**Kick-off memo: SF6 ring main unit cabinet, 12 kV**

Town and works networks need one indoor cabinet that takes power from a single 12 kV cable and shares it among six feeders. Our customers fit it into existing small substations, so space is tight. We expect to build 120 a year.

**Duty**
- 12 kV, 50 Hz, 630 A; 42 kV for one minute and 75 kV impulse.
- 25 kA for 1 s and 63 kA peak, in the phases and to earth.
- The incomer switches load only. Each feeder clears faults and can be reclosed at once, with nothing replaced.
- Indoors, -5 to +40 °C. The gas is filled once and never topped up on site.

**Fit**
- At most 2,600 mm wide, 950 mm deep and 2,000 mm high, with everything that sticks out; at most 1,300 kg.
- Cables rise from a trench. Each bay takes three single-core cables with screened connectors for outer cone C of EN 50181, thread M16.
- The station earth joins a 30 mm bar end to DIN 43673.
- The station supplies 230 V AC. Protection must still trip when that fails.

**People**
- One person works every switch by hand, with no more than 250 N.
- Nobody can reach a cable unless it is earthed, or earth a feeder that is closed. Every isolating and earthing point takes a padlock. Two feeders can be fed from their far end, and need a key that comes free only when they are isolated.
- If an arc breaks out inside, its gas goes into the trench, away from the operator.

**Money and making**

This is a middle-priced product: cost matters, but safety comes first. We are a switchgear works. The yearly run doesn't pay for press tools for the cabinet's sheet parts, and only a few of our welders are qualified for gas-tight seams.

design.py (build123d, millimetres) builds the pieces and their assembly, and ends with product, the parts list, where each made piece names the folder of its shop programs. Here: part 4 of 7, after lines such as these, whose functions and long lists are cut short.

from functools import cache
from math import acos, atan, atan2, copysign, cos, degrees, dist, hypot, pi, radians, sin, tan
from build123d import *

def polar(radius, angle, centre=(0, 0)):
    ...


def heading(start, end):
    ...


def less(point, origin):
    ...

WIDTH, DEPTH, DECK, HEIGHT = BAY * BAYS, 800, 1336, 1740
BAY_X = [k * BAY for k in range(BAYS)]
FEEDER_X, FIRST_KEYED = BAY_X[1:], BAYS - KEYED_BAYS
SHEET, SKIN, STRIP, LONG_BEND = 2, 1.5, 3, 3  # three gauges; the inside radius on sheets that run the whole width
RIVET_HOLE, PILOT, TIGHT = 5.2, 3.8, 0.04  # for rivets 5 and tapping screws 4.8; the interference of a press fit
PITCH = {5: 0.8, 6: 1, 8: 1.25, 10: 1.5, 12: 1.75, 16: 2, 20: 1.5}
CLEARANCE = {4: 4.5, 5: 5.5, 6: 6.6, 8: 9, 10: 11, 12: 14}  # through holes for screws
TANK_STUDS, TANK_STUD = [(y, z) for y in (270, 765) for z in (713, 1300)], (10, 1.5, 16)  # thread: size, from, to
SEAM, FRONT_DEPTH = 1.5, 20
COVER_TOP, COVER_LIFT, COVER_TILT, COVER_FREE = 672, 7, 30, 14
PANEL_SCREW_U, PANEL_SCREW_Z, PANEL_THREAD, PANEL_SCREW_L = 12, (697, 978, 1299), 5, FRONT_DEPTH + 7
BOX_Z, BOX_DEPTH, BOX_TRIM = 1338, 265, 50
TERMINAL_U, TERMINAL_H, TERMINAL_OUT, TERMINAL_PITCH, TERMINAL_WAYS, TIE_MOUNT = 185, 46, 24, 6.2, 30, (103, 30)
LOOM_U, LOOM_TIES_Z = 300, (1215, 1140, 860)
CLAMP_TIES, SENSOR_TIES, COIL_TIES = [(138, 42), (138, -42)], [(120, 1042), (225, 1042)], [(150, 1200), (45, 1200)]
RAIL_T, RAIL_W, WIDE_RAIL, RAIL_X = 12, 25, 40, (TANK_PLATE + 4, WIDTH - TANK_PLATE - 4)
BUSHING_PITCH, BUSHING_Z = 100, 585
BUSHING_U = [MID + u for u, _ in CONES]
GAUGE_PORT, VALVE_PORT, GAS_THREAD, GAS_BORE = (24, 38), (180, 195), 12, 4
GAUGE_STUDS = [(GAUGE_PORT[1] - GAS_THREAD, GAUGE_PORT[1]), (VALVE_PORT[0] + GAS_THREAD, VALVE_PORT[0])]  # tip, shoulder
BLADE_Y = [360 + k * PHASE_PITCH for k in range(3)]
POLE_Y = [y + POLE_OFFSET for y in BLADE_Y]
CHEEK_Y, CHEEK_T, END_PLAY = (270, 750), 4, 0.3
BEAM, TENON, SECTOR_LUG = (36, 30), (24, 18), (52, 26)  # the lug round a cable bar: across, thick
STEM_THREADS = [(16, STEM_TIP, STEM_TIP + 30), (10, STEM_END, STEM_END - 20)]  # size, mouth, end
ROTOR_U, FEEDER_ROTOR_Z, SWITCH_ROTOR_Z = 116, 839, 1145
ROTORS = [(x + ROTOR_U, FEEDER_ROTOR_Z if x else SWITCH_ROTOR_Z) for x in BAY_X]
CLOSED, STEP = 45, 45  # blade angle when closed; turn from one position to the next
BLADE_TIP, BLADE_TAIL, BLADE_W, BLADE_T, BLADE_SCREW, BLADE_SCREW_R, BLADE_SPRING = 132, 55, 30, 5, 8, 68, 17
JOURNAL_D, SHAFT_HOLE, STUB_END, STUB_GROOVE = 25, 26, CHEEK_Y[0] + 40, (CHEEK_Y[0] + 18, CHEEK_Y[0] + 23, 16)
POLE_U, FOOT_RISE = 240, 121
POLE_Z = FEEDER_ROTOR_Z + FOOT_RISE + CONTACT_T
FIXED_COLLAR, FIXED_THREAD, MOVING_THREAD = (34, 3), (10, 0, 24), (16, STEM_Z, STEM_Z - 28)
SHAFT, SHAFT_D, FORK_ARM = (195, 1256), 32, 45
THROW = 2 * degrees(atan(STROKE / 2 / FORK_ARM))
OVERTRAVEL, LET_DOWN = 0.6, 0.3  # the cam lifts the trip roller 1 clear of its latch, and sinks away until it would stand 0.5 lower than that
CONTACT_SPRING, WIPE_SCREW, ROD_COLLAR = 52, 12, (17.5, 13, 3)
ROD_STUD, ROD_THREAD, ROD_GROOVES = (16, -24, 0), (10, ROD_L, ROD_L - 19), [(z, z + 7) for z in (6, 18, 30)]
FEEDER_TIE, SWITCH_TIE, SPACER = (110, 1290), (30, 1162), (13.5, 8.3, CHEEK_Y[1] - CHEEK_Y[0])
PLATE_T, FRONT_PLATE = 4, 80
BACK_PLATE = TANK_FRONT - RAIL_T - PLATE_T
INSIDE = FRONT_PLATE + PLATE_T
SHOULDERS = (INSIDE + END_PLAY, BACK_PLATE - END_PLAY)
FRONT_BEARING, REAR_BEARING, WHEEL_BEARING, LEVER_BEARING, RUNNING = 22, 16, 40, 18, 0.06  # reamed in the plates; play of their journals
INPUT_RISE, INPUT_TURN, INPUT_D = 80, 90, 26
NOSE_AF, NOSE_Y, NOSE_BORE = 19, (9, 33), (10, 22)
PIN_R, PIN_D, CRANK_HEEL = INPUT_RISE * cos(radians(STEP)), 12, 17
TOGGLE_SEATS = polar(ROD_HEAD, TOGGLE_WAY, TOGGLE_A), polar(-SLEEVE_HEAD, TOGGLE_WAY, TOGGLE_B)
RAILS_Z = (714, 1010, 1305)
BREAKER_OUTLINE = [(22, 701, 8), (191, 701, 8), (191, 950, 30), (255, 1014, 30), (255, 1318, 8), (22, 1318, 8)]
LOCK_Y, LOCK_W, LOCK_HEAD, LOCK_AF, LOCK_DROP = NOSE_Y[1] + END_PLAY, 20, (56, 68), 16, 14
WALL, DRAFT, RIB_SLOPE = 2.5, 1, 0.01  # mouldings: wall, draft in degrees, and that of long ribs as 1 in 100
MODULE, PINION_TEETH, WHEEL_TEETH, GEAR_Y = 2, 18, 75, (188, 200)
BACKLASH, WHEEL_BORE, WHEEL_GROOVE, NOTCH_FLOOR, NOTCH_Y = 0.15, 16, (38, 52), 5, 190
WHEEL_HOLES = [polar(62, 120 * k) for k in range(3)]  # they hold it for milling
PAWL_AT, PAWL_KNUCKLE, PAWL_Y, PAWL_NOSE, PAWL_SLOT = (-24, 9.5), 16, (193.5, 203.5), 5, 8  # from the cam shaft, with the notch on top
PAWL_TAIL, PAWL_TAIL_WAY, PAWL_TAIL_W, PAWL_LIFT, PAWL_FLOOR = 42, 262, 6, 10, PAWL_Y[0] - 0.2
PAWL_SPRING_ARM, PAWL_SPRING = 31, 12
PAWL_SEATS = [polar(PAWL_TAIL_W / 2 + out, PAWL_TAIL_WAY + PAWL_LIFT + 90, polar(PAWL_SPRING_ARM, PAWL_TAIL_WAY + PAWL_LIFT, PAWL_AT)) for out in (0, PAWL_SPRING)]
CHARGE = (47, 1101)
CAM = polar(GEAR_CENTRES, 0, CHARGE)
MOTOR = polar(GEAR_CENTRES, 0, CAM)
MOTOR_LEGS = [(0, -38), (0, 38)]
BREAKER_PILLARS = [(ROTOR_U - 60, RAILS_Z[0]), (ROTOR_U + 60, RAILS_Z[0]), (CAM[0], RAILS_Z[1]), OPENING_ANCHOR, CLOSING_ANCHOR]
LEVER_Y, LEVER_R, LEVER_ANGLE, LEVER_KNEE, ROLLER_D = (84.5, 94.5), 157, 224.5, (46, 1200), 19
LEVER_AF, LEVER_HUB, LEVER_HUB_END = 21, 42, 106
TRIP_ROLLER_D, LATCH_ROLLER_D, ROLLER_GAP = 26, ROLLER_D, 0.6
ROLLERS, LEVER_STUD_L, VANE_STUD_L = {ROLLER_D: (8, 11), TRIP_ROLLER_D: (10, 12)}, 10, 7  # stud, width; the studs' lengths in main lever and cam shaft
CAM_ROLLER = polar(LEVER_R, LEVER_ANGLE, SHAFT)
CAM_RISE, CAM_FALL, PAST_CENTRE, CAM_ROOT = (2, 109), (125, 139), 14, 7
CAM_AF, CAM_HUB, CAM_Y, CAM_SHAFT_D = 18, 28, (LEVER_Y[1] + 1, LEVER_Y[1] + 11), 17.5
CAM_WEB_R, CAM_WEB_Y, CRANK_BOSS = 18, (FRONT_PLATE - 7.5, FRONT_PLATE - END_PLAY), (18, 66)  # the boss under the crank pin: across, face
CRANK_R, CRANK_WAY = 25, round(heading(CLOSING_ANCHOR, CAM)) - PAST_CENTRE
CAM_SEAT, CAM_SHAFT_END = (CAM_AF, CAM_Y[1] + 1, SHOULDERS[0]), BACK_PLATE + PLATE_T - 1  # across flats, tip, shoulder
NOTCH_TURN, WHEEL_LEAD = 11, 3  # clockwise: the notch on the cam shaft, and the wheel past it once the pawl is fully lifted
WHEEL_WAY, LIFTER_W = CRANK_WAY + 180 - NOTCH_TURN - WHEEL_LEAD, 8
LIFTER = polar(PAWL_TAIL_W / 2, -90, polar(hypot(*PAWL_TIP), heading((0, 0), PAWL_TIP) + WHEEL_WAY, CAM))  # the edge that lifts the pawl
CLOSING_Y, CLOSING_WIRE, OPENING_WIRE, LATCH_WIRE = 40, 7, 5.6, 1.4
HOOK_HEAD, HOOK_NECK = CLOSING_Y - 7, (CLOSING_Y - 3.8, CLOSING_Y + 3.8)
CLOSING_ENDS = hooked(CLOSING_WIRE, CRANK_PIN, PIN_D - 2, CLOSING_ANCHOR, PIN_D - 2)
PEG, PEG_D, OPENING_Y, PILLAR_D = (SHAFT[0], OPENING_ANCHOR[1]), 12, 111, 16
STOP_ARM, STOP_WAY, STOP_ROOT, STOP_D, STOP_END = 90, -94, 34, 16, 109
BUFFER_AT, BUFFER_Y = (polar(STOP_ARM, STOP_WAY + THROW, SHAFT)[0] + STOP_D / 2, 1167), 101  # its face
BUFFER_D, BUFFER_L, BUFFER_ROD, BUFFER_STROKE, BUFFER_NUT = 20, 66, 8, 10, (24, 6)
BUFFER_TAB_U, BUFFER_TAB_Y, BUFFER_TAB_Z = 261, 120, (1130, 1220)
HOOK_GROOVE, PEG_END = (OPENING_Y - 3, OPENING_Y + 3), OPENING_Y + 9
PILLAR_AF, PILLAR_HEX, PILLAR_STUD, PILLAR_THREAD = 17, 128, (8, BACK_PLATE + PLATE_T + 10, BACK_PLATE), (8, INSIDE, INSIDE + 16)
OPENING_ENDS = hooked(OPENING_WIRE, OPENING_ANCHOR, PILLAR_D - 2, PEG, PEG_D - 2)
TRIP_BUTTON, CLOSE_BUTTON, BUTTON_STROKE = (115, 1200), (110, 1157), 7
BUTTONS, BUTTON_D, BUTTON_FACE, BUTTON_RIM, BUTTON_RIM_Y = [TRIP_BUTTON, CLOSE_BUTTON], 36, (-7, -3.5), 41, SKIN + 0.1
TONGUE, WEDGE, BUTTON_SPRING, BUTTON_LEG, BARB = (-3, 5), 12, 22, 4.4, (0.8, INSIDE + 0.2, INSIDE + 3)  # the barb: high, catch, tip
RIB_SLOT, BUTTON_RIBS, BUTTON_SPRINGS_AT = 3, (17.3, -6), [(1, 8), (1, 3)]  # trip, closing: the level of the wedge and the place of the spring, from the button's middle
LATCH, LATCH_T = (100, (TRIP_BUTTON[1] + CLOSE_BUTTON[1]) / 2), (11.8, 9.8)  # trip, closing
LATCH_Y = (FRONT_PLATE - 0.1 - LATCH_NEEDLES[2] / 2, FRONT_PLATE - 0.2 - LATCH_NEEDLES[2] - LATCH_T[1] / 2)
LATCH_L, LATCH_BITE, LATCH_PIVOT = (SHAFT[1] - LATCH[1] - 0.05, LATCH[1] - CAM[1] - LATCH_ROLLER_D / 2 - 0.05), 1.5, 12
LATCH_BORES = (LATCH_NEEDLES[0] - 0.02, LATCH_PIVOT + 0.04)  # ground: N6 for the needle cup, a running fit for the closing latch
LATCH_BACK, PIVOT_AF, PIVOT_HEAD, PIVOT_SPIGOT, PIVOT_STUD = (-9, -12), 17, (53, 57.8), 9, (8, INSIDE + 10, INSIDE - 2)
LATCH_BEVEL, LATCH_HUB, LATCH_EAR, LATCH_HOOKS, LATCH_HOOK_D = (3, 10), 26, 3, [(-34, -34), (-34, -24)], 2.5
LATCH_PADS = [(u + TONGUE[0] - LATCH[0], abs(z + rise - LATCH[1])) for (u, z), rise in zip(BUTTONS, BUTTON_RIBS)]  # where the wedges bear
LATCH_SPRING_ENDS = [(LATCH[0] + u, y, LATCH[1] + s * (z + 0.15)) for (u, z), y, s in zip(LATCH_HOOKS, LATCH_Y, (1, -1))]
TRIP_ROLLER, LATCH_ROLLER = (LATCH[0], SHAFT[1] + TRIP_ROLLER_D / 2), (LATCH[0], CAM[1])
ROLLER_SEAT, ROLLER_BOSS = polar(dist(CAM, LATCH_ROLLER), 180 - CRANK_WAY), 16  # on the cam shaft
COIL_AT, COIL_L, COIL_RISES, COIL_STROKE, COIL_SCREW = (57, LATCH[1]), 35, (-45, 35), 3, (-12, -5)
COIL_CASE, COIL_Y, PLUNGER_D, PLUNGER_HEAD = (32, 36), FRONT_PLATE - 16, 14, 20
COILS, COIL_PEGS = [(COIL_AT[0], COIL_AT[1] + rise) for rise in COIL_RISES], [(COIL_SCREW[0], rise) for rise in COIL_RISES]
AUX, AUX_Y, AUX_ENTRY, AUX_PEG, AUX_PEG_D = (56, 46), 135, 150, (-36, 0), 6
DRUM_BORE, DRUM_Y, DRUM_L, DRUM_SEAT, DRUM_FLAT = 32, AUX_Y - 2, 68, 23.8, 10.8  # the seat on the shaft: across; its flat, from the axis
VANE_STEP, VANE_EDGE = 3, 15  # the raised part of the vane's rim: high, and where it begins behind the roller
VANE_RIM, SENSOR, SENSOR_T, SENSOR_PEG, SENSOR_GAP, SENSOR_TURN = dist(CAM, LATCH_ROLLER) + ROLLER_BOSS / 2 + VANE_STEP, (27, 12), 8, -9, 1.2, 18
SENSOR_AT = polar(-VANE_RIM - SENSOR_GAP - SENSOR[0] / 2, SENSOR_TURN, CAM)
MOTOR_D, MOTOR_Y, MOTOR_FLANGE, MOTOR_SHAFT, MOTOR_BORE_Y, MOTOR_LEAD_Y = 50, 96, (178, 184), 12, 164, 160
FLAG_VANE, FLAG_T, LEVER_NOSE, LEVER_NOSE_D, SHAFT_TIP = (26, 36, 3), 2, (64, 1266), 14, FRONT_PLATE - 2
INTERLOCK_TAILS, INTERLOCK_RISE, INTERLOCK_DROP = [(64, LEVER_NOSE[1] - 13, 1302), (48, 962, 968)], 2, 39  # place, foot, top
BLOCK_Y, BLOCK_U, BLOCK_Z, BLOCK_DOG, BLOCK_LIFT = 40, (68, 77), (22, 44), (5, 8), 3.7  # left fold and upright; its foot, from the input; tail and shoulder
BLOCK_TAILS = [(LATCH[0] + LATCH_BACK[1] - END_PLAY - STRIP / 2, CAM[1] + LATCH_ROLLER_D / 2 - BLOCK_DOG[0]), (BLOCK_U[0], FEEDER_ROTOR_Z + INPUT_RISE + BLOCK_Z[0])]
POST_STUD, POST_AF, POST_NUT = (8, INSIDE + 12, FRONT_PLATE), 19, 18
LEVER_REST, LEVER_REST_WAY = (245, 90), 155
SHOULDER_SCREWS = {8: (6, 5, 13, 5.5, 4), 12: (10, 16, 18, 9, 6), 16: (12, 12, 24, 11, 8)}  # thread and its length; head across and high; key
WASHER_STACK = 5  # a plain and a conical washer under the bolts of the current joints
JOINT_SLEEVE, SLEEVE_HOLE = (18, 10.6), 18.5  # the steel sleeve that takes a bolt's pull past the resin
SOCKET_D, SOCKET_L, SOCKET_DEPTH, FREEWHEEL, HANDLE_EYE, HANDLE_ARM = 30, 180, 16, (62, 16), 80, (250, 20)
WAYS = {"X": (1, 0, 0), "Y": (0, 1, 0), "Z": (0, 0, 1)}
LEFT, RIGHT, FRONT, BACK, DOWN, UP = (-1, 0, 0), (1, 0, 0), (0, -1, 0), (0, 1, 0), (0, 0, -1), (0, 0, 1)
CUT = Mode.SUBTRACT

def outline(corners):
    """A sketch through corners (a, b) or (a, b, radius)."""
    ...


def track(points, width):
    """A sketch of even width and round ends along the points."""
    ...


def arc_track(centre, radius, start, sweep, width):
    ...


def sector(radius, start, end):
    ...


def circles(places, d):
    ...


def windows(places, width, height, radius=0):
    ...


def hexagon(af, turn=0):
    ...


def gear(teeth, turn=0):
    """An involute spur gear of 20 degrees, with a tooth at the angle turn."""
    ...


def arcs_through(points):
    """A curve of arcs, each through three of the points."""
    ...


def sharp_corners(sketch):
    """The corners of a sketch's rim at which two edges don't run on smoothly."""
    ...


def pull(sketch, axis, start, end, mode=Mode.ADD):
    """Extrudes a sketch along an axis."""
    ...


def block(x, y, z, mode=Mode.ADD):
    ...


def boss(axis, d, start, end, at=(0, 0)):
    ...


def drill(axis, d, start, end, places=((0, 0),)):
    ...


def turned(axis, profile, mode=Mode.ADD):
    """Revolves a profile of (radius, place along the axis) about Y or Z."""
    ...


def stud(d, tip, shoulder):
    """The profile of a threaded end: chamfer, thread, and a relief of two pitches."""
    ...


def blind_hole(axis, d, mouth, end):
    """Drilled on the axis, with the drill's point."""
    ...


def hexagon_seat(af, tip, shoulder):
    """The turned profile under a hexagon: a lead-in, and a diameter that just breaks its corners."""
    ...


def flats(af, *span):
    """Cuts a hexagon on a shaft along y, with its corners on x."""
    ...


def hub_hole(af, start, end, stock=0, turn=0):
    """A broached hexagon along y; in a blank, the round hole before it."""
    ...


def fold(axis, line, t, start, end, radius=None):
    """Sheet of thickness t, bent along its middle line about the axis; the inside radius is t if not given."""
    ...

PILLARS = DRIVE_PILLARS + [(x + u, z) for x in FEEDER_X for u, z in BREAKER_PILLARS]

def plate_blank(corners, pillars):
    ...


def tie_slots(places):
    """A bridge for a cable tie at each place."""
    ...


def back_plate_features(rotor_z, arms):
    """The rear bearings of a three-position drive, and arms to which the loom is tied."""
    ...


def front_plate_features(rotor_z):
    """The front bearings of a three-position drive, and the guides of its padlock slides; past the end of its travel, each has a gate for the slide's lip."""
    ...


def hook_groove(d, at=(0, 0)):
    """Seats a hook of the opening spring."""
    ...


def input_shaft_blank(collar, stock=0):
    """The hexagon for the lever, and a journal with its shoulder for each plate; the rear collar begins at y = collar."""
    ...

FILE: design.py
@cache
def make_lever_socket():
    """A socket at each end; the lever is turned over for the other way. Its freewheel lets an input run ahead of the hand."""
    end, r, seat = SOCKET_L / 2, SOCKET_D / 2, FREEWHEEL[1] / 2 + 2
    with BuildPart() as part:
        turned("Y", [(0, 0), (r + 0.01, 0), (r + 0.01, seat), (r - 0.1, seat + 1), (r - 0.1, end - 1), (r - 1, end), (0, end)])
        blind_hole("Y", NOSE_AF, end, end - SOCKET_DEPTH - 5)  # pilot, with room for the broach's chips
        pull(hexagon(NOSE_AF + 0.3, 30), "Y", end - SOCKET_DEPTH, end, CUT)
        mirror(about=Plane.XZ)
    return part.part


@cache
def make_lever_bar(stock=0):
    (bore, t), (length, wide) = FREEWHEEL, HANDLE_ARM
    with BuildSketch() as plan:
        Circle(HANDLE_EYE / 2)
        add(track([(0, 0), (length, 0)], wide))
        fillet(sharp_corners(plan.sketch_local), wide)
        Circle((bore - TIGHT) / 2 - stock, mode=CUT)
    with BuildPart() as part:
        pull(plan.sketch, "Y", -t / 2, t / 2)
    return part.part


@cache
def make_lock_bar(rotor_z):
    """Stands on the cable cover. Its slot passes the flats of the earth crank only while the cable is earthed:
    until then the cover can't be lifted, and while the cover is off the bar has dropped and holds the crank."""
    (wide, high), y, back = LOCK_HEAD, LOCK_Y + PLATE_T / 2, FRONT_PLATE - END_PLAY
    with BuildPart() as part:
        fold("Z", [(-wide / 2, back), (-wide / 2, y), (wide / 2, y), (wide / 2, back)], PLATE_T, -high / 2, high / 2)
        block((-LOCK_W / 2, LOCK_W / 2), (LOCK_Y, LOCK_Y + PLATE_T), (COVER_TOP - rotor_z + INPUT_RISE, 0))
        drill("Y", FRONT_BEARING + 1, LOCK_Y, LOCK_Y + PLATE_T)
        pull(windows([(0, 0)], LOCK_AF + 0.5, FRONT_BEARING + 2 * LOCK_DROP, 2), "Y", LOCK_Y, LOCK_Y + PLATE_T, CUT)
    return part.part

# ================================================================ breaker mechanisms
@cache
def make_breaker_back_plate():
    """One pair of plates carries the breaker's mechanism and, under it, the disconnector's drive."""
    with BuildPart() as part:
        plate_blank(BREAKER_OUTLINE, BREAKER_PILLARS)
        back_plate_features(FEEDER_ROTOR_Z, LOOM_TIES_Z)
        for d, place in ((SHAFT_HOLE, SHAFT), (WHEEL_BEARING, CAM), (REAR_BEARING, CHARGE), (AUX_PEG_D + 0.2, *about([SHAFT], AUX_PEG))):
            drill("Y", d, 0, PLATE_T, [place])
        drill("Y", 5, 0, PLATE_T, about([MOTOR], *MOTOR_LEGS))
        pull(windows([(95, 1250)], 90, 60, 20), "Y", 0, PLATE_T, CUT)
        tie_slots(COIL_TIES)
        m, low, high = PLATE_T / 2, LIFTER[1] - LIFTER_W, LIFTER[1]
        tab = LIFTER[0] - m
        block((tab - 10, tab + 60), (0, PLATE_T), (low - 6, high + 6), CUT)  # room for the die
        fold("Z", [(tab - 12, m), (tab, m), (tab, PAWL_Y[0] + 0.5 - BACK_PLATE)], PLATE_T, low, high)  # lifts the pawl
    return part.part


@cache
def make_breaker_front_plate():
    lift, m = BLOCK_DOG[0] + BLOCK_LIFT, PLATE_T / 2
    with BuildPart() as part:
        plate_blank(BREAKER_OUTLINE, BREAKER_PILLARS)
        front_plate_features(FEEDER_ROTOR_Z)
        drill("Y", FRONT_BEARING, 0, PLATE_T, [CHARGE, CAM])
        drill("Y", LEVER_BEARING, 0, PLATE_T, [SHAFT])
        drill("Y", PIVOT_SPIGOT, 0, PLATE_T, [LATCH])
        fold("Z", [(BUFFER_TAB_U - 10, m), (BUFFER_TAB_U, m), (BUFFER_TAB_U, BUFFER_TAB_Y - FRONT_PLATE)], PLATE_T, *BUFFER_TAB_Z)
        drill("X", BUFFER_D, BUFFER_TAB_U - m, BUFFER_TAB_U + m, [(BUFFER_Y - FRONT_PLATE, BUFFER_AT[1])])
        for button, rise, (u, z) in zip(BUTTONS, BUTTON_RIBS, BUTTON_SPRINGS_AT):
            pull(windows(about([button], (sum(TONGUE) / 2, rise - copysign(BARB[0] / 2, rise))), TONGUE[1] - TONGUE[0] + 0.3, RIB_SLOT), "Y", 0, PLATE_T, CUT)
            pull(windows(about([button], (u, z + copysign(BARB[0] / 2, rise))), RIB_SLOT, BUTTON_LEG + BARB[0] + 0.3), "Y", 0, PLATE_T, CUT)
        drill("Y", 4, 0, PLATE_T, about([COIL_AT], COIL_SCREW))
        drill("Y", AUX_PEG_D + 0.2, 0, PLATE_T, [SENSOR_AT])
        drill("Y", 4.2, 0, PLATE_T, [polar(SENSOR_PEG, SENSOR_TURN, SENSOR_AT), *about([COIL_AT], *COIL_PEGS)])
        pull(arc_track(SHAFT, dist(SHAFT, TRIP_ROLLER), heading(SHAFT, TRIP_ROLLER) - OVERTRAVEL, THROW + OVERTRAVEL, TRIP_ROLLER_D + 3), "Y", 0, PLATE_T, CUT)
        for u, low, top in INTERLOCK_TAILS:
            block((u - STRIP / 2 - 0.15, u + STRIP / 2 + 0.15), (0, PLATE_T), (low - INTERLOCK_DROP - 0.2, top + INTERLOCK_RISE + 0.2), CUT)
        pull(windows(about(BLOCK_TAILS, (0, lift / 2 + 0.1)), STRIP + 0.3, lift + 0.2), "Y", 0, PLATE_T, CUT)
        tie_slots(SENSOR_TIES)
    return part.part


@cache
def make_charging_shaft(stock=0):
    with BuildPart() as part:
        input_shaft_blank(GEAR_Y[1], stock)
        pull(gear(PINION_TEETH), "Y", *GEAR_Y)
    return part.part


def pawl_slots():
    """The middle lines of the slots in the charging wheel: for the pawl's nose and tail, down and lifted, and for its spring."""
    (u, z), (tail, seat) = PAWL_AT, PAWL_SEATS
    return [[(u, z - 1), (0, z - 1), (0, z + 1), (u, z + 1)], *[[PAWL_AT, polar(PAWL_TAIL, PAWL_TAIL_WAY + turn, PAWL_AT)] for turn in (0, PAWL_LIFT)],
            [tail, polar(1.4 - PAWL_SLOT / 2, heading(tail, seat), seat)]]


@cache
def make_charging_wheel(milled=True):
    """It runs in the back plate, and loose on the cam shaft. The pawl lies in its back, where the plate covers it; the groove passes the pawl's lifter."""
    journal, end, (inner, outer), bore = (WHEEL_BEARING - RUNNING) / 2, BACK_PLATE + PLATE_T, WHEEL_GROOVE, WHEEL_BORE / 2
    with BuildPart() as part:
        pull(gear(WHEEL_TEETH), "Y", *GEAR_Y)
        turned("Y", [(0, GEAR_Y[1]), (inner, GEAR_Y[1]), (inner, SHOULDERS[1]), (journal, SHOULDERS[1]), (journal, end - 0.5), (journal - 0.5, end), (0, end)])
        drill("Y", 2 * bore, GEAR_Y[0], end)
        if milled:
            drill("Y", CLEARANCE[6], *GEAR_Y, WHEEL_HOLES)
            turned("Y", [(inner, PAWL_FLOOR), (outer, PAWL_FLOOR), (outer, end), (inner, end)], CUT)
            for room in (circles([PAWL_AT], PAWL_KNUCKLE), *[track(line, PAWL_SLOT) for line in pawl_slots()]):
                pull(Rot(0, 0, WHEEL_WAY) * room, "Y", PAWL_FLOOR, end, CUT)
    return part.part


@cache
def make_charging_pawl():
    """About its knuckle. Its nose drives the notch of the cam shaft with 4.3 kN. Past dead centre the shaft runs ahead onto its latch,
    and a tab of the back plate lifts the pawl over the notch: motor and lever then turn idle."""
    tip, low = -PAWL_AT[0] - 0.4, NOTCH_FLOOR - PAWL_AT[1]
    with BuildSketch() as plan:
        Circle(PAWL_KNUCKLE / 2 - 0.1)
        add(outline([(0, low), (tip, low), (tip, low + PAWL_NOSE), (0, -low)]))
        add(track([(0, 0), polar(PAWL_TAIL, PAWL_TAIL_WAY)], PAWL_TAIL_W))
    with BuildPart() as part:
        pull(plan.sketch, "Y", *PAWL_Y)
    return part.part


@cache
def make_motor_case():
    with BuildPart() as part:
        boss("Y", MOTOR_D, MOTOR_Y, MOTOR_FLANGE[0])
        pull(windows([(0, 0)], 30, 92, 8), "Y", *MOTOR_FLANGE)
        pull(circles(MOTOR_LEGS, 12), "Y", MOTOR_FLANGE[1], BACK_PLATE)
        drill("Y", CLEARANCE[5], MOTOR_FLANGE[0], BACK_PLATE, MOTOR_LEGS)
        drill("Y", MOTOR_SHAFT + 0.1, MOTOR_BORE_Y, MOTOR_FLANGE[1])
    return part.part


@cache
def make_motor_pinion():
    with BuildPart() as part:
        boss("Y", MOTOR_SHAFT, MOTOR_BORE_Y + 0.1, GEAR_Y[0])
        pull(gear(PINION_TEETH, 180 / PINION_TEETH), "Y", *GEAR_Y)
    return part.part


def spring_pin(at, root):
    """A headed pin with a neck for a hook of the closing spring."""
    boss("Y", PIN_D, HOOK_NECK[1], root, at)
    boss("Y", PIN_D - 2, *HOOK_NECK, at)
    boss("Y", PIN_D + 2, HOOK_HEAD, HOOK_NECK[0], at)


@cache
def make_cam_shaft(stock=0):
    """The closing spring's crank points along +x. The roller on the vane rests on the closing latch; the vane shows in the window while the spring is charged.
    The pawl drives the notch in its rear journal. With stock, it is the casting."""
    face, rim, catch = CAM_WEB_Y, VANE_RIM, -180 - CRANK_WAY
    cam, tail, end = hexagon_seat(*CAM_SEAT)[::-1], (WHEEL_BORE - RUNNING) / 2, CAM_SHAFT_END
    journal, body = (FRONT_BEARING - RUNNING) / 2 + stock, CAM_SHAFT_D / 2
    with BuildSketch() as web:
        Circle(CAM_WEB_R)
        add(sector(rim - VANE_STEP, catch, 0))
        add(sector(rim, catch + VANE_EDGE, 0))
        add(outline([(0, 0), (rim, 0), (CRANK_R + 10, 13, 8), polar(CAM_WEB_R, 75)]))
        add(track([(0, 0), ROLLER_SEAT], ROLLER_BOSS))
        fillet(web.vertices().sort_by_distance((*polar(CAM_WEB_R, catch), 0))[0], 4)
        fillet(web.vertices().sort_by_distance((*polar(rim - VANE_STEP, catch + VANE_EDGE), 0))[0], 1)
    with BuildPart() as notch:
        pull(outline([(0, end), (0, NOTCH_Y, 3), (WHEEL_BORE, NOTCH_Y), (WHEEL_BORE, end)]), "Z", -WHEEL_BORE, -NOTCH_FLOOR)
    with BuildPart() as part:
        pull(web.sketch, "Y", *face)
        boss("Y", *CRANK_BOSS, face[0], (CRANK_R, 0))
        spring_pin((CRANK_R, 0), CRANK_BOSS[1])
        fillet(part.edges().filter_by_position(Axis.Y, CRANK_BOSS[1] - 1, CRANK_BOSS[1] + 1).filter_by(GeomType.CIRCLE).sort_by(SortBy.RADIUS)[0], 2)
        turned("Y", [(0, face[1]), (journal, face[1]), (journal, SHOULDERS[0]), *cam, (body, cam[-1][1] + 1), (body, GEAR_Y[0] - END_PLAY),
                     (tail + stock, GEAR_Y[0] - END_PLAY), (tail + stock, end - 2 - stock), (tail - 2, end), (0, end)])
        if not stock:
            flats(CAM_AF + TIGHT, *CAM_SEAT[1:])
            drill("Y", ROLLERS[LATCH_ROLLER_D][0], *face, [ROLLER_SEAT])
            add(notch.part.rotate(Axis.Y, NOTCH_TURN), mode=CUT)
    return part.part


def lever_angle(cam_angle):
    """How far the cam leaves the breaker open when it has turned so far from the closing latch."""
    risen, fallen = ((1 - cos(pi * min(1, max(0, (cam_angle - start) / (end - start))))) / 2 for start, end in (CAM_RISE, CAM_FALL))
    return THROW - (THROW + OVERTRAVEL) * risen + (OVERTRAVEL + LET_DOWN) * fallen


def cam_flank(start, end, steps, stock):
    """Where the roller touches the cam between two angles, in the cam's own frame."""
    def centre(angle):
        roller = less(polar(LEVER_R, LEVER_ANGLE + lever_angle(angle), SHAFT), CAM)
        return polar(hypot(*roller), heading((0, 0), roller) + angle)

    angles = [start + (end - start) * k / steps for k in range(steps + 1)]
    return [polar(ROLLER_D / 2 + 0.05 - stock, heading(centre(a - 0.01), centre(a + 0.01)) + 90, centre(a)) for a in angles]


@cache
def make_closing_cam(stock=0):
    """Rise, dwell, a gentle fall that sets the trip roller down on its latch, and a radial drop to the base circle, which leaves the lever free to trip.
    With stock, it is the casting."""
    flank, fall = cam_flank(*CAM_RISE, 24, stock), cam_flank(CAM_FALL[0], CAM_FALL[1] + stock, 4, stock)
    (base, foot), (top, crest) = ((hypot(*p), heading((0, 0), p)) for p in (flank[0], flank[-1]))
    drop = heading((0, 0), fall[-1]) + degrees(stock / base)
    with BuildPart() as part:
        with BuildSketch(mode=Mode.PRIVATE) as lobe:
            with BuildLine():
                arcs_through(flank)
                arcs_through([flank[-1], polar(top, crest + (CAM_FALL[0] - CAM_RISE[1]) / 2), *fall])
                Line(fall[-1], polar(base, drop))
                CenterArc((0, 0), base, drop, (foot - drop) % 360)
            make_face()
            fillet(lobe.vertices().sort_by_distance((*polar(base, drop), 0))[0], CAM_ROOT)
            fillet(lobe.vertices().sort_by_distance((*fall[-1], 0))[0], 3)
        pull(lobe.sketch, "Y", CAM_Y[0], CAM_Y[1] + stock)
        boss("Y", CAM_HUB, SHOULDERS[0], CAM_Y[0])
        fillet([e for e in part.edges().filter_by_position(Axis.Y, CAM_Y[0] - 1, CAM_Y[0] + 1) if e.is_closed], 0.8)
        hub_hole(CAM_AF, SHOULDERS[0], CAM_Y[1] + stock, 2 * stock, CRANK_WAY)
    return part.part


@cache
def make_main_lever(stock=0):
    """Bowed round the stems of the buttons; the upper arm takes the opening spring, the lower one meets the buffer, the nose drives the interlock bar.
    With stock, it is the casting."""
    trip, knee, roller, peg, nose = (less(p, SHAFT) for p in (TRIP_ROLLER, LEVER_KNEE, CAM_ROLLER, PEG, LEVER_NOSE))
    striker = polar(STOP_ARM, STOP_WAY)
    with BuildSketch() as plan:
        Circle(25)
        for points, width in (([(0, 0), trip], 34), ([trip, knee, roller], 26), ([(0, 0), peg], 22)):
            add(track(points, width))
        for root, wide, tip, narrow in (((0, 0), STOP_ROOT, striker, STOP_D), (trip, 18, nose, 8)):
            add(outline([polar(side * d / 2, heading(root, tip) + 90, end) for side, d, end in ((1, wide, root), (1, narrow, tip), (-1, narrow, tip), (-1, wide, root))]))
        fillet([v for v in sharp_corners(plan.sketch_local) if all(dist((v.X, v.Y), tip) > STOP_D for tip in (striker, nose))], 6)
        add(circles([nose], LEVER_NOSE_D))
    with BuildPart() as part:
        pull(plan.sketch, "Y", *LEVER_Y)
        boss("Y", LEVER_HUB, LEVER_Y[1], LEVER_HUB_END + stock)
        boss("Y", PEG_D, LEVER_Y[1], PEG_END, peg)
        fillet([e for e in part.edges().filter_by_position(Axis.Y, LEVER_Y[1] - 1, LEVER_Y[1] + 1) if e.is_closed], 2)
        boss("Y", STOP_D, LEVER_Y[0], STOP_END, striker)
        if not stock:
            hub_hole(LEVER_AF, LEVER_Y[0], LEVER_HUB_END, turn=-THROW / 2)
            for d, place in ((TRIP_ROLLER_D, trip), (ROLLER_D, roller)):
                drill("Y", ROLLERS[d][0], *LEVER_Y, [place])
            hook_groove(PEG_D, peg)
    return part.part


@cache
def make_roller(d, length=LEVER_STUD_L):
    size, width = ROLLERS[d]
    shank, rim, low, high = size / 2, d / 2, ROLLER_GAP, ROLLER_GAP + width
    with BuildPart() as part:
        turned("Z", [(0, -length), (shank, -length), (shank, 0), (rim - 2, 0), (rim - 2, low), (rim, low), (rim, high), (0, high)])
        pull(hexagon(min(4, size - 2)), "Z", high - 3.6, high, CUT)
    return part.part


@cache
def make_buffer():
    """Along x from its face, which is the lever's stop; its nut bears on the tab of the front plate. It takes the 24 J of an opening."""
    (af, high), tab = BUFFER_NUT, BUFFER_TAB_U - PLATE_T / 2 - BUFFER_AT[0]
    with BuildPart() as part:
        boss("X", BUFFER_D, 0, BUFFER_L)
        pull(hexagon(af, 30), "X", tab - high, tab)
        drill("X", BUFFER_ROD + 0.1, 0, 3 * BUFFER_STROKE + 0.1)
    return part.part


@cache
def make_latch_pivot(stock=0):
    """The hard journal is the race of the trip latch's needles. Its spigot fits the front plate, and a nut draws the shoulder onto it."""
    journal, spigot = LATCH_PIVOT / 2 + stock, (PIVOT_SPIGOT - 0.02) / 2
    with BuildPart() as part:
        pull(hexagon(PIVOT_AF, 30), "Y", *PIVOT_HEAD)
        turned("Y", [(0, PIVOT_STUD[1]), *stud(*PIVOT_STUD), (spigot, PIVOT_STUD[2]), (spigot, FRONT_PLATE), (journal, FRONT_PLATE), (journal, PIVOT_HEAD[1]), (0, PIVOT_HEAD[1])])
    return part.part


@cache
def make_spring_post():
    with BuildPart() as part:
        spring_pin((0, 0), FRONT_PLATE - POST_NUT)
        pull(hexagon(POST_AF, 30), "Y", FRONT_PLATE - POST_NUT, FRONT_PLATE)
        turned("Y", [(0, POST_STUD[1]), *stud(*POST_STUD), (0, FRONT_PLATE)])
    return part.part


def latch_blank(which, stock):
    """A prop with a tail for its coil and an ear for its spring; which is 0 for the trip latch, 1 for the closing latch. The two cross like scissors on one pivot.
    The tip is an arc about the pivot and bears on a needle roller, so that the load doesn't resist its release.
    The wedge of the button rides on a bevel. With stock, it is the blank as cut from plate."""
    half, (edge, push), (deep, wide), coil, front = LATCH_T[which] / 2 + stock, LATCH_PADS[which], LATCH_BEVEL, abs(COIL_RISES[which]), (-1, 1)[which]
    tip, hook = LATCH_L[which] + 3 * stock, LATCH_HOOKS[which]
    ledge = hook[1] - LATCH_HOOK_D
    with BuildSketch(mode=Mode.PRIVATE) as plan:
        add(outline([(edge, 0), (edge, push + 6), (LATCH_BITE, push + 15), (LATCH_BITE, tip + 1), (LATCH_BACK[which], tip + 1), (LATCH_BACK[which], 0)]))
        Circle(tip, mode=Mode.INTERSECT)
        add(outline([(0, 0), (-11, 0), (-28, ledge), (-38, ledge), (-38, -coil - 5), (-32, -coil - 5), (-23, ledge - 5), (-3, -10)]))
        Circle(LATCH_HUB / 2)
        fillet([v for v in sharp_corners(plan.sketch_local) if v.Y < tip - 1], 1.5)
        add(track([polar(3, -90, hook), polar(1, 90, hook)], LATCH_EAR))
    pull(plan.sketch, "Y", -half, half)
    if not stock:
        drill("Y", LATCH_BORES[which], -half, half)
        drill("X", LATCH_HOOK_D, hook[0] - LATCH_EAR, hook[0] + LATCH_EAR, [(0, hook[1])])
        bevel = [(edge, front * (half - deep)), (edge, front * half), (edge - deep * tan(radians(WEDGE)), front * half)]
        pull(outline(bevel), "Z", push - wide / 2, push + wide / 2, CUT)


@cache
def make_trip_latch(stock=0):
    """It carries 3.4 kN, and turns on needles."""
    with BuildPart() as part:
        latch_blank(0, stock)
    return part.part


@cache
def make_closing_latch(stock=0):
    """It is fitted turned over, and greased; it carries 230 N. The dog of the closing block rises behind its heel."""
    with BuildPart() as part:
        latch_blank(1, stock)
    return part.part


@cache
def make_coil():
    """The trip and closing solenoids on their common foot, with the terminals between them."""
    with BuildPart() as part:
        block((-COIL_L, 0), (-2, 0), COIL_RISES)
        pull(circles(COIL_PEGS, 4), "Y", 0, 3)
        block((-COIL_L, 12 - COIL_L), (-16, 0), (-12, 12))
        for z in COIL_RISES:
            block((-COIL_L, 0), (-COIL_CASE[0], 0), (z - COIL_CASE[1] / 2, z + COIL_CASE[1] / 2))
            drill("X", PLUNGER_D + 0.1, -28, 0, [(COIL_Y - FRONT_PLATE, z)])
        drill("X", 4, -COIL_L, 8 - COIL_L, [(-11, k * TERMINAL_PITCH) for k in (-1, 0, 1)])
        drill("Y", CLEARANCE[4], -2, 0, [COIL_SCREW])
    return part.part


@cache
def split_peg():
    """Snaps into a mechanism plate whose face is y = 0."""
    r, rear = AUX_PEG_D / 2, PLATE_T + 0.1
    with BuildPart() as peg:
        turned("Y", [(0, 0), (r, 0), (r, rear), (r + 0.6, rear), (r - 0.6, rear + 3), (0, rear + 3)])
        block((-0.8, 0.8), (0, rear + 3), (-AUX_PEG_D, AUX_PEG_D), CUT)
    return peg.part


@cache
def make_charge_sensor():
    """Looks at the raised rim of the cam shaft's vane, and stops the motor once the closing spring is past centre."""
    with BuildPart() as part:
        pull(windows([(0, 0)], *SENSOR, 1), "Y", -SENSOR_T, 0)
        boss("Y", 4, 0, 2, (SENSOR_PEG, 0))
        add(split_peg())
    return part.part


@cache
def make_coil_plunger():
    with BuildPart() as part:
        boss("X", PLUNGER_D, -27.9, 1)
        boss("X", PLUNGER_HEAD, 1, 3)
        pull(outline([(3, -3), (4.9, -1.5, 1), (4.9, 1.5, 1), (3, 3)]), "Y", 1 - PLUNGER_HEAD / 2, PLUNGER_HEAD / 2 - 1)
    return part.part


def button_rib(axis, middle, corners):
    """A rib behind the button's face; it thins toward its end."""
    root, tip = 1.8, 1.8 - RIB_SLOPE * (BARB[2] - BUTTON_FACE[1])
    section = [(middle - root, BUTTON_FACE[1]), (middle + root, BUTTON_FACE[1]), (middle + tip, BARB[2]), (middle - tip, BARB[2])]
    with BuildPart() as rib:
        for along_axis, points, mode in ((axis, corners, Mode.ADD), ("X" if axis == "Z" else "Z", section, Mode.INTERSECT)):
            pull(outline(points if along_axis == "Z" else [p[::-1] for p in points]), along_axis, -BUTTON_RIM / 2, BUTTON_RIM / 2, mode)
    return rib.part


def rib_edge(place, end, start, side):
    """The two corners of a rib's edge, which widens from y = end toward the button's face."""
    return [(place, end), (place + side * RIB_SLOPE * (end - start), start)]


@cache
def make_button(which):
    """A cap on two ribs; which is 0 for the trip button, 1 for the closing button. The flat rib wedges the latch aside, runs in the front plate and stops on it.
    The upright one ends in a leg that carries the return spring, and whose barb snaps in behind the plate."""
    (face, floor), r, rim, (left, right), (u, z), rise = BUTTON_FACE, BUTTON_D / 2, BUTTON_RIM / 2, TONGUE, BUTTON_SPRINGS_AT[which], BUTTON_RIBS[which]
    toe, stop, seat = LATCH_Y[which] - LATCH_T[which] / 2 + LATCH_BEVEL[0] - 0.1, FRONT_PLATE - BUTTON_STROKE, FRONT_PLATE - BUTTON_SPRING
    lift, out, (barb, catch, tip) = BUTTON_STROKE * tan(radians(WEDGE)), copysign(1, z - rise), BARB
    outer, inner, root = z + out * BUTTON_LEG / 2, z - out * BUTTON_LEG / 2, (BUTTON_RIM_Y + WALL, floor)[which]
    with BuildPart() as part:
        turned("Y", [(0, face), (r - 0.15, face, 2), (r, BUTTON_RIM_Y), (rim, BUTTON_RIM_Y), (rim, BUTTON_RIM_Y + WALL), (r - WALL, BUTTON_RIM_Y + WALL),
                     (r - WALL - 0.15, floor, 1), (0, floor)])
        add(button_rib("Z", rise, [*rib_edge(right - 0.1, tip, stop, 1), *rib_edge(right + 1.5, stop, root, 1),
                                   *rib_edge(left - lift, toe - BUTTON_STROKE, root, -1)[::-1], (left, toe), (left + 0.25, tip)]))
        add(button_rib("X", u, [(outer - out * barb, tip), (outer + out * barb, catch), *rib_edge(outer, catch, seat, out), *rib_edge(z + out * 4.5, seat, floor, out),
                                (rise, floor), (rise, seat), *rib_edge(inner, tip, seat, -out)[::-1]]))
    return part.part


@cache
def make_breaker_flag():
    """Stuck on the interlock bar."""
    with BuildPart() as part:
        pull(windows([(0, 0)], *FLAG_VANE), "Y", -FLAG_T, 0)
    return part.part


@cache
def make_auxiliary_drum():
    """The flat in its bore sets it on the breaker shaft, and drives it."""
    with BuildPart() as part:
        boss("Y", DRUM_BORE - 0.1, DRUM_Y, DRUM_Y + DRUM_L)
        pull(circles([(0, 0)], DRUM_SEAT - TIGHT) - windows([(0, 2 * DRUM_FLAT)], DRUM_SEAT, 2 * DRUM_FLAT), "Y", DRUM_Y, DRUM_Y + DRUM_L, CUT)
    return part.part


@cache
def make_auxiliary_switch():
    """It rides on the breaker shaft; the split peg of its torque arm snaps into the back plate."""
    with BuildPart() as part:
        pull(windows([(0, 0)], *AUX, 3), "Y", AUX_Y, BACK_PLATE)
        pull(windows([AUX_PEG], 18, 14), "Y", BACK_PLATE - 2, BACK_PLATE)
        add(at(AUX_PEG, BACK_PLATE) * split_peg())
        drill("Y", DRUM_BORE, AUX_Y, BACK_PLATE)
        pull(windows([(k * TERMINAL_PITCH, AUX_ENTRY) for k in range(-3, 4)], 4, 5), "Z", -AUX[1] / 2, 5 - AUX[1] / 2, CUT)
    return part.part


# ================================================================ standard parts, along z
@cache
def make_tube(outer, inner, length):
    """Springs, bellows, seals and bearings."""
    with BuildPart() as part:
        turned("Z", [(inner / 2, 0), (outer / 2, 0), (outer / 2, length), (inner / 2, length)])
    return part.part


# outside diameter, wire, active coils, free length, fitted length
SPRINGS = {
    "Blade spring": (13, 2, 5, 22, BLADE_SPRING),
    "Contact spring": (30, 6, 5, 62, CONTACT_SPRING),
    "Toggle spring": (34, 6, 7.5, 94, dist(*TOGGLE_SEATS)),
    "Closing spring": (42, CLOSING_WIRE, 22, 203, dist(*CLOSING_ENDS)),
    "Opening spring": (30, OPENING_WIRE, 17, 142, dist(*OPENING_ENDS)),
    "Latch spring": (9, LATCH_WIRE, 24, 49, dist(*LATCH_SPRING_ENDS)),
    "Button spring": (8, 1, 10, 29, BUTTON_SPRING),
    "Pawl spring": (6, 0.5, 9, 24, PAWL_SPRING),
}


def make_spring(name):
    outer, wire, _, _, fitted = SPRINGS[name]
    return make_tube(outer, outer - 2 * wire, fitted)


@cache
def make_tension_spring(name):
    """The coils as a tube, with a hook at each end; the fitted length runs to the middle of the hooks' wire."""
    outer, wire, _, _, fitted = SPRINGS[name]
    r = (outer - wire) / 2
    with BuildPart() as part:
        turned("Z", [(r - wire / 2, 1.7 * r), (outer / 2, 1.7 * r), (outer / 2, fitted - 1.7 * r), (r - wire / 2, fitted - 1.7 * r)])
        with Locations((0, 0, r), (0, 0, fitted - r)):
            Torus(r, wire / 2, rotation=(90, 0, 0))
        block((-outer, outer), (-outer, outer), (0, fitted), Mode.INTERSECT)
    return part.part


@cache
def make_bolt(d, length):
    af, head = {8: (13, 5.3), 10: (16, 6.4)}[d]
    with BuildPart() as part:
        pull(hexagon(af), "Z", 0, head)
        boss("Z", d, -length, 0)
    return part.part


@cache
def make_joint_bolt(length, sleeve=0):
    """With its two captive washers; z = 0 is the face of the plain one. The conical one keeps the pressure as the joint settles.
    Through an insulator it has a captive steel sleeve, so that it clamps metal only; the washer's rim just keeps the resin in place."""
    tip, plain = WASHER_STACK - length, WASHER_STACK / 2
    with BuildPart() as part:
        turned("Z", [(0, tip), (5, tip), (5, 0), (14, 0), (14, plain, 1), (11.5, plain), (11.5, WASHER_STACK - 0.4), (9.3, WASHER_STACK), (0, WASHER_STACK)])
        pull(hexagon(16), "Z", WASHER_STACK, WASHER_STACK + 6.4)
        if sleeve:
            add(Pos(0, 0, -sleeve) * make_tube(*JOINT_SLEEVE, sleeve))
    return part.part


@cache
def make_panel_screw():
    r = PANEL_THREAD / 2
    with BuildPart() as part:
        turned("Z", [(0, -PANEL_SCREW_L), (r, -PANEL_SCREW_L), (r, -FRONT_DEPTH), (3.5, -FRONT_DEPTH), (3.5, 0), (5.5, 0), (5.5, 2.1), (4.9, 2.7), (0, 2.7)])
        block((-6, 6), (-0.6, 0.6), (1.4, 2.7), CUT)
    return part.part


@cache
def make_cap_screw(d, length):
    head, key = {5: (8.5, 4)}[d]
    with BuildPart() as part:
        turned("Z", [(0, -length), (d / 2, -length), (d / 2, 0), (head / 2, 0), (head / 2, d), (0, d)])
        pull(hexagon(key), "Z", d / 2, d, CUT)
    return part.part


@cache
def make_pan_screw(d, length):
    head, high = {3: (5.6, 2.4), 4: (8, 3.1), 4.8: (9.1, 3.9), 5: (9.5, 3.7), 6: (12, 4.6)}[d]
    with BuildPart() as part:
        turned("Z", [(0, -length), (d / 2, -length), (d / 2, 0), (head / 2, 0), (head / 2, high / 2), (head / 3, high), (0, high)])
        for size in ((d - 0.6, 0.9), (0.9, d - 0.6)):
            pull(windows([(0, 0)], *size), "Z", high / 2, high, CUT)
    return part.part


@cache
def make_shoulder_screw(d, shoulder):
    """z = 0 is the shoulder's face on the work; the shoulder is ground to f9."""
    (size, length, head, high, key), r = SHOULDER_SCREWS[d], d / 2 - 0.02
    with BuildPart() as part:
        turned("Z", [(0, -length), (size / 2, -length), (size / 2, 0), (r, 0), (r, shoulder), (head / 2, shoulder), (head / 2, shoulder + high), (0, shoulder + high)])
        pull(hexagon(key), "Z", shoulder + high / 2, shoulder + high, CUT)
    return part.part


@cache
def make_nut(d):
    af, high = {8: (13, 6.8), 10: (16, 8.4)}[d]
    with BuildPart() as part:
        pull(hexagon(af), "Z", 0, high)
        drill("Z", d, 0, high)
    return part.part


@cache
def make_pin(d, length):
    with BuildPart() as part:
        boss("Z", d, 0, length)
    return part.part


@cache
def make_weld_stud():
    with BuildPart() as part:
        boss("Z", 12.5, 0, TANK_STUD[1])
        boss("Z", *TANK_STUD)
    return part.part


@cache
def make_rivet(grip=2 * SHEET):
    with BuildPart() as part:
        turned("Z", [(0, 2.6), (2, 2.4), (4.35, 0), (2.5, 0), (2.5, -grip), (4.35, -grip), (2, -grip - 2.4), (0, -grip - 2.6)])
    return part.part


# ================================================================ places
def facing(way, x, y, z):
    """Puts a part's +z along a way."""
    return Location(Plane((x, y, z), x_dir=(0, 1, 0) if way[0] else (1, 0, 0), z_dir=way))


def at(point, y=0, turn=0):
    """A place given by x and z, turned anticlockwise as seen from the front."""
    return Pos(point[0], y, point[1]) * Rot(0, -turn, 0)


def on_face(way, point, y):
    return facing(way, point[0], y, point[1])


def along(start, end, y):
    """Puts a part's +z from one point toward another, in a plane across y."""
    return at(start, y, heading(start, end) - 90)


def between(start, end):
    """Puts a part's +z from one point toward another, in a plane across x."""
    return Location(Plane(start, x_dir=RIGHT, z_dir=Vector(end) - Vector(start)))


def on_wheel(centre, place):
    """Where a place of the pawl's frame lies on a charging wheel."""
    return polar(hypot(*place), heading((0, 0), place) + WHEEL_WAY, centre)


def each(bays, *points):
    return [(x + u, z) for x in bays for u, z in points]


def about(centres, *points):
    return [(x + a, z + b) for x, z in centres for a, b in points]


def both_ends(points, inset):
    """Places on the outer faces of the two ends."""
    return [facing(way, x, y, z) for way, x in ((LEFT, inset), (RIGHT, WIDTH - inset)) for y, z in points]

SWITCH_INPUTS, EARTH_INPUTS = about(ROTORS, (0, INPUT_RISE)), about(ROTORS, (0, -INPUT_RISE))
BLADES = [at(rotor, y, CLOSED) for rotor in ROTORS for y in BLADE_Y]
FEET = [Pos(x - ROTOR_U + POLE_U, y, z + FOOT_RISE) for x, z in ROTORS for y in POLE_Y]
POLES = [Pos(x + POLE_U, y, POLE_Z) for x in FEEDER_X for y in POLE_Y]
POLE_XY = [(x + POLE_U, y) for x in FEEDER_X for y in POLE_Y]
LEVER = Pos(*LEVER_REST, BOX_Z + SKIN + FREEWHEEL[1] / 2) * Rot(0, 0, LEVER_REST_WAY) * Rot(90, 0, 0)
TIES = [SWITCH_TIE] + each(FEEDER_X, FEEDER_TIE)
BUSHINGS = [(x + u, BUSHING_Z) for x in BAY_X for u in BUSHING_U]


# ================================================================ pieces
def made(material, finish, *names, folder=None, **more):
    return {name: {"folder": folder or name.lower().replace(" ", "_"), "material": material, "finish": finish, **more} for name in names}


def bought(what, *names, **more):
    return {name: {"bought": what, **more} for name in names}


def thread(d, start, end, male=False):
    return {"male": male, "d": d, "pitch": PITCH[d], "from": start, "to": end}


def axial_thread(axis, d, start, end, male=False):
    return thread(d, *([way * place for way in WAYS[axis]] for place in (start, end)), male)


def joint_bolts(length, *names, sleeve=0):
    what = f"hexagon bolt M10 x {length} with captive conical and plain washers, DIN 6900" + f", and captive steel spacer sleeve {JOINT_SLEEVE[0]} x {sleeve}" * bool(sleeve)
    return bought(what, *names, finish=ZINC, material="steel", grams=round(28 + 0.55 * length + 1.3 * sleeve), threads=[axial_thread("Z", 10, -sleeve, WASHER_STACK - length, True)])


def shoulder_screws(what, d, name, grams):
    size, length = SHOULDER_SCREWS[d][:2]
    return bought(what, name, finish="blackened steel", material="steel", grams=grams, threads=[axial_thread("Z", size, 0, -length, True)])


def roller_stud(d, length=LEVER_STUD_L):
    return [axial_thread("Z", ROLLERS[d][0], 0, -length, True)]


def rail_threads(level):
    return [thread(8, (x, -RAIL_T, z - level), (x, 0, z - level)) for x, z in PILLARS if abs(z - level) < 20]


PAINT, ZINC, BRIGHT, RESIN = "#e4e5e8 paint", "zinc steel", "stainless steel", "#8a3324 plastic"
STAINLESS, GALVANISED, COPPER, ALLOY_STEEL = "stainless steel 304", "galvanised steel DX51D", "copper ETP", "alloy steel 42CrMo4"
MOTOR_UNIT = "DC planetary gear motor 48 V 60 W, 10 N m at 26 rpm, with backstop, one-way clutch and pinion m2 z18"
COIL_UNIT = "twin push solenoid, trip and close, 48 V DC 200 W short duty, plunger 14, 3 mm stroke, 120 N, 80 N at 70% of its voltage"
AUX_UNIT = "rotary auxiliary switch 4 NO + 4 NC, 250 V 10 A, hollow shaft 25"
BUFFER_UNIT = "hydraulic shock absorber M20 x 1.5 with nut and end stop, stroke 10, 40 J"
KEY_UNIT = "interlock cam lock 22, half turn, key free only when locked"
GAUGE_UNIT, METER_UNIT, RELAY_UNIT = "SF6 density gauge 60, -1 to 1 bar", "panel ammeter 48 x 48, 600/5 A", "overcurrent and earth fault relay 48 V 5 W"
PIECES = {
    **made(STAINLESS, BRIGHT, "Left end sheet", "Right end sheet", "Pocket", "Left box end", "Right box end", "Cover stud"),
    **made(GALVANISED, ZINC, "Plinth", "Floor", "Cable wall", "Relief flaps", "Rear sheet", "Left post", "Right post", "Post", "Divider", "Partition", "Transformer shelf"),
    **made("steel DC01", PAINT, "Cable cover", "Cover hook", "Switch panel", "Breaker panel", "Keyed panel", "Gauge panel",
           "Box floor", "Box roof", "Relay case", "Supply door", "Relay door", "Loom bar"),
    **made("PC", "clear", "Cover pane"),
    **made("rubber EPDM", "black rubber", "Gland sheet", "Bushing gasket"),
    **made("cast polyurethane", "#b8862d plastic", "Crank buffer"),
    **made(STAINLESS, BRIGHT, "Tank body", "Tank lid", "Tank end", "Tank rib", "Bushing rail", "Floor rail", "Lifting lug", "Shaft housing",
           "Desiccant cage", "Bushing clamp", "Switch front cheek", "Switch rear cheek", "Breaker front cheek", "Breaker rear cheek", "Cheek spacer"),
    **made(STAINLESS, BRIGHT, "Lower rail", threads=rail_threads(RAILS_Z[0])),
    **made(STAINLESS, BRIGHT, "Middle rail", threads=rail_threads(RAILS_Z[1])),
    **made(STAINLESS, BRIGHT, "Upper rail", threads=rail_threads(RAILS_Z[2])),
    **made(STAINLESS, BRIGHT, "Gauge stem", threads=[axial_thread("Y", GAS_THREAD, shoulder, tip, True) for tip, shoulder in GAUGE_STUDS]),
    **made("cast epoxy", RESIN, "Bushing", "Rotor", "Incoming sector beam", "Sector beam", "Contact beam", "Pole housing"),
    **made("brass C260", "brass", "Coupling ring"),
    **made(COPPER, "silver", "Bushing stem", threads=[axial_thread("Y", *hole) for hole in STEM_THREADS]),
    **made(COPPER, "silver", "Earthing comb", "Front blade", "Rear blade", "Fixed contact", "Dropper",
           *[f"{bay} bar {phase}" for bay in ("Incoming", "Feeder") for phase in "ABC"]),
    **made(COPPER, "copper", "Busbar", "Earth bar", "Earth strap", "Earth bus", "Earth riser"),
    **made("tungsten-copper contact", "copper", "Arc tip", "Blade tip"),
    **made("steel DC01", "nickel", "Splitter plate"),
    **made("PA6", "#e8e6dc plastic", "Stem guide"),
    **made("ceramic Al2O3", "white ceramic", "Envelope"),
    **made("nickel alloy Kovar", BRIGHT, "Interrupter flange"),
    **made(STAINLESS, BRIGHT, "Vapour shield"),
    **made("stainless steel 316L", BRIGHT, "Bellows"),
    **made("copper-chromium contact", "copper", "Fixed electrode"),
    **made("copper-chromium contact", "copper", "Moving electrode", threads=[axial_thread("Z", *MOVING_THREAD)]),
    **made("G10 laminate", "#b9b56a plastic", "Drive rod", threads=[axial_thread("Z", ROD_STUD[0], 0, ROD_STUD[1], True)]),
    **made("spring steel", "blackened steel", *SPRINGS),
    **made("stainless steel 440C", BRIGHT, "Rotor stub", "Breaker shaft"),
    **made(ALLOY_STEEL, "blackened steel", "Yoke", "Yoke fork", "Rotor fork", "Closing cam", "Charging pawl"),
    **made("steel C45", ZINC, "Toggle rod", "Toggle sleeve", "Charging shaft", "Charging wheel", "Lever socket"),
    **made("steel C45", ZINC, "Spring post", threads=[axial_thread("Y", POST_STUD[0], FRONT_PLATE, POST_STUD[1], True)]),
    **made("case-hardening steel 16MnCr5", "blackened steel", "Latch pivot", threads=[axial_thread("Y", PIVOT_STUD[0], INSIDE, PIVOT_STUD[1], True)]),
    **made("structural steel S355", ZINC, "Drive back plate", "Drive front plate", "Breaker back plate", "Breaker front plate", "Lock bar", "Long lock bar"),
    **made("mild steel S235", ZINC, "Lever bar"),
    **made("steel DC01", ZINC, "Padlock slide", "Key disc"),
    **made("steel DC01", ZINC, "Interlock bar", "Closing block", set=True),
    **made("free-cutting steel 11SMnPb30", ZINC, "Pillar",
           threads=[axial_thread("Y", PILLAR_STUD[0], BACK_PLATE, PILLAR_STUD[1], True), axial_thread("Y", *PILLAR_THREAD)]),
    **made(ALLOY_STEEL, ZINC, "Switch crank", "Earth crank", folder="input_crank"),
    **made(ALLOY_STEEL, ZINC, "Cam shaft", "Main lever"),
    **made("case-hardening steel 16MnCr5", "blackened steel", "Trip latch", "Closing latch"),
    **made("ABS", "#c8283c plastic", "Switch flag", folder="position_flag"),
    **made("ABS", "#1f4a3c plastic", "Earth flag", folder="position_flag"),
    **made("ABS", "white plastic", "White earth flag", folder="position_flag"),
    **made("ABS", "#c8283c plastic", "Breaker flag"),
    **made("acetal (POM)", "#e0242e plastic", "Trip button"),
    **made("acetal (POM)", "#35b08c plastic", "Closing button"),

    **bought("RIVET 5x4", "End rivet", "Pocket rivet", "Plinth rivet", "Divider rivet", "Shelf rivet"),
    **bought("RIVET 5x2.5", "Rail rivet"),
    **bought("TAPPING 4.8x13", "Box end screw", "Box floor screw"),
    **bought("ISO7045 M4x6", "Coil screw"),
    **bought("ISO7045 M5x10", "Handle screw", "Door earth screw"),
    **bought("ISO7045 M6x20", "Transformer screw"),
    **bought("ISO4762 M5x30", "Motor screw"),
    **bought("ISO4017 M8x16", "Plate bolt", "Clamp bolt"),
    **bought("ISO4017 M8x25", "Earth bolt"),
    **bought("ISO4017 M10x25", "Strap bolt"),
    **joint_bolts(25, "Comb bolt", "Dropper bolt"),
    **joint_bolts(30, "Stem bolt"),
    **joint_bolts(55, "Contact bolt", "Busbar bolt", sleeve=BEAM[1]),
    **joint_bolts(65, "Pole bolt", sleeve=BEAM[1]),
    **bought("ISO4032 M8", "Earth nut", "Pivot nut"),
    **bought("ISO4032 M10", "Tank nut", "Strap nut"),
    **bought("ORING 14x2", "Stem seal"),
    **bought("weld-in reverse-buckling bursting disc DN100, certified 1.0 bar", "Bursting disc", finish=BRIGHT, material="stainless steel 316L", grams=300),
    **bought("weld stud ISO 13918 M10 x 16", "Tank stud", finish=BRIGHT, material=STAINLESS, grams=10, threads=[axial_thread("Z", *TANK_STUD, True)]),
    **bought("pan head shoulder screw DIN 923 M5 x 20", "Panel screw", finish=BRIGHT, material=STAINLESS, grams=9,
             threads=[axial_thread("Z", PANEL_THREAD, -FRONT_DEPTH, -PANEL_SCREW_L, True)]),
    **shoulder_screws("shoulder screw 8 x 30, M6 x 5, with locking patch", BLADE_SCREW, "Blade screw", grams=18),
    **shoulder_screws("shoulder screw ISO 7379 12 x 90, M10, with locking patch", WIPE_SCREW, "Wipe screw", grams=105),
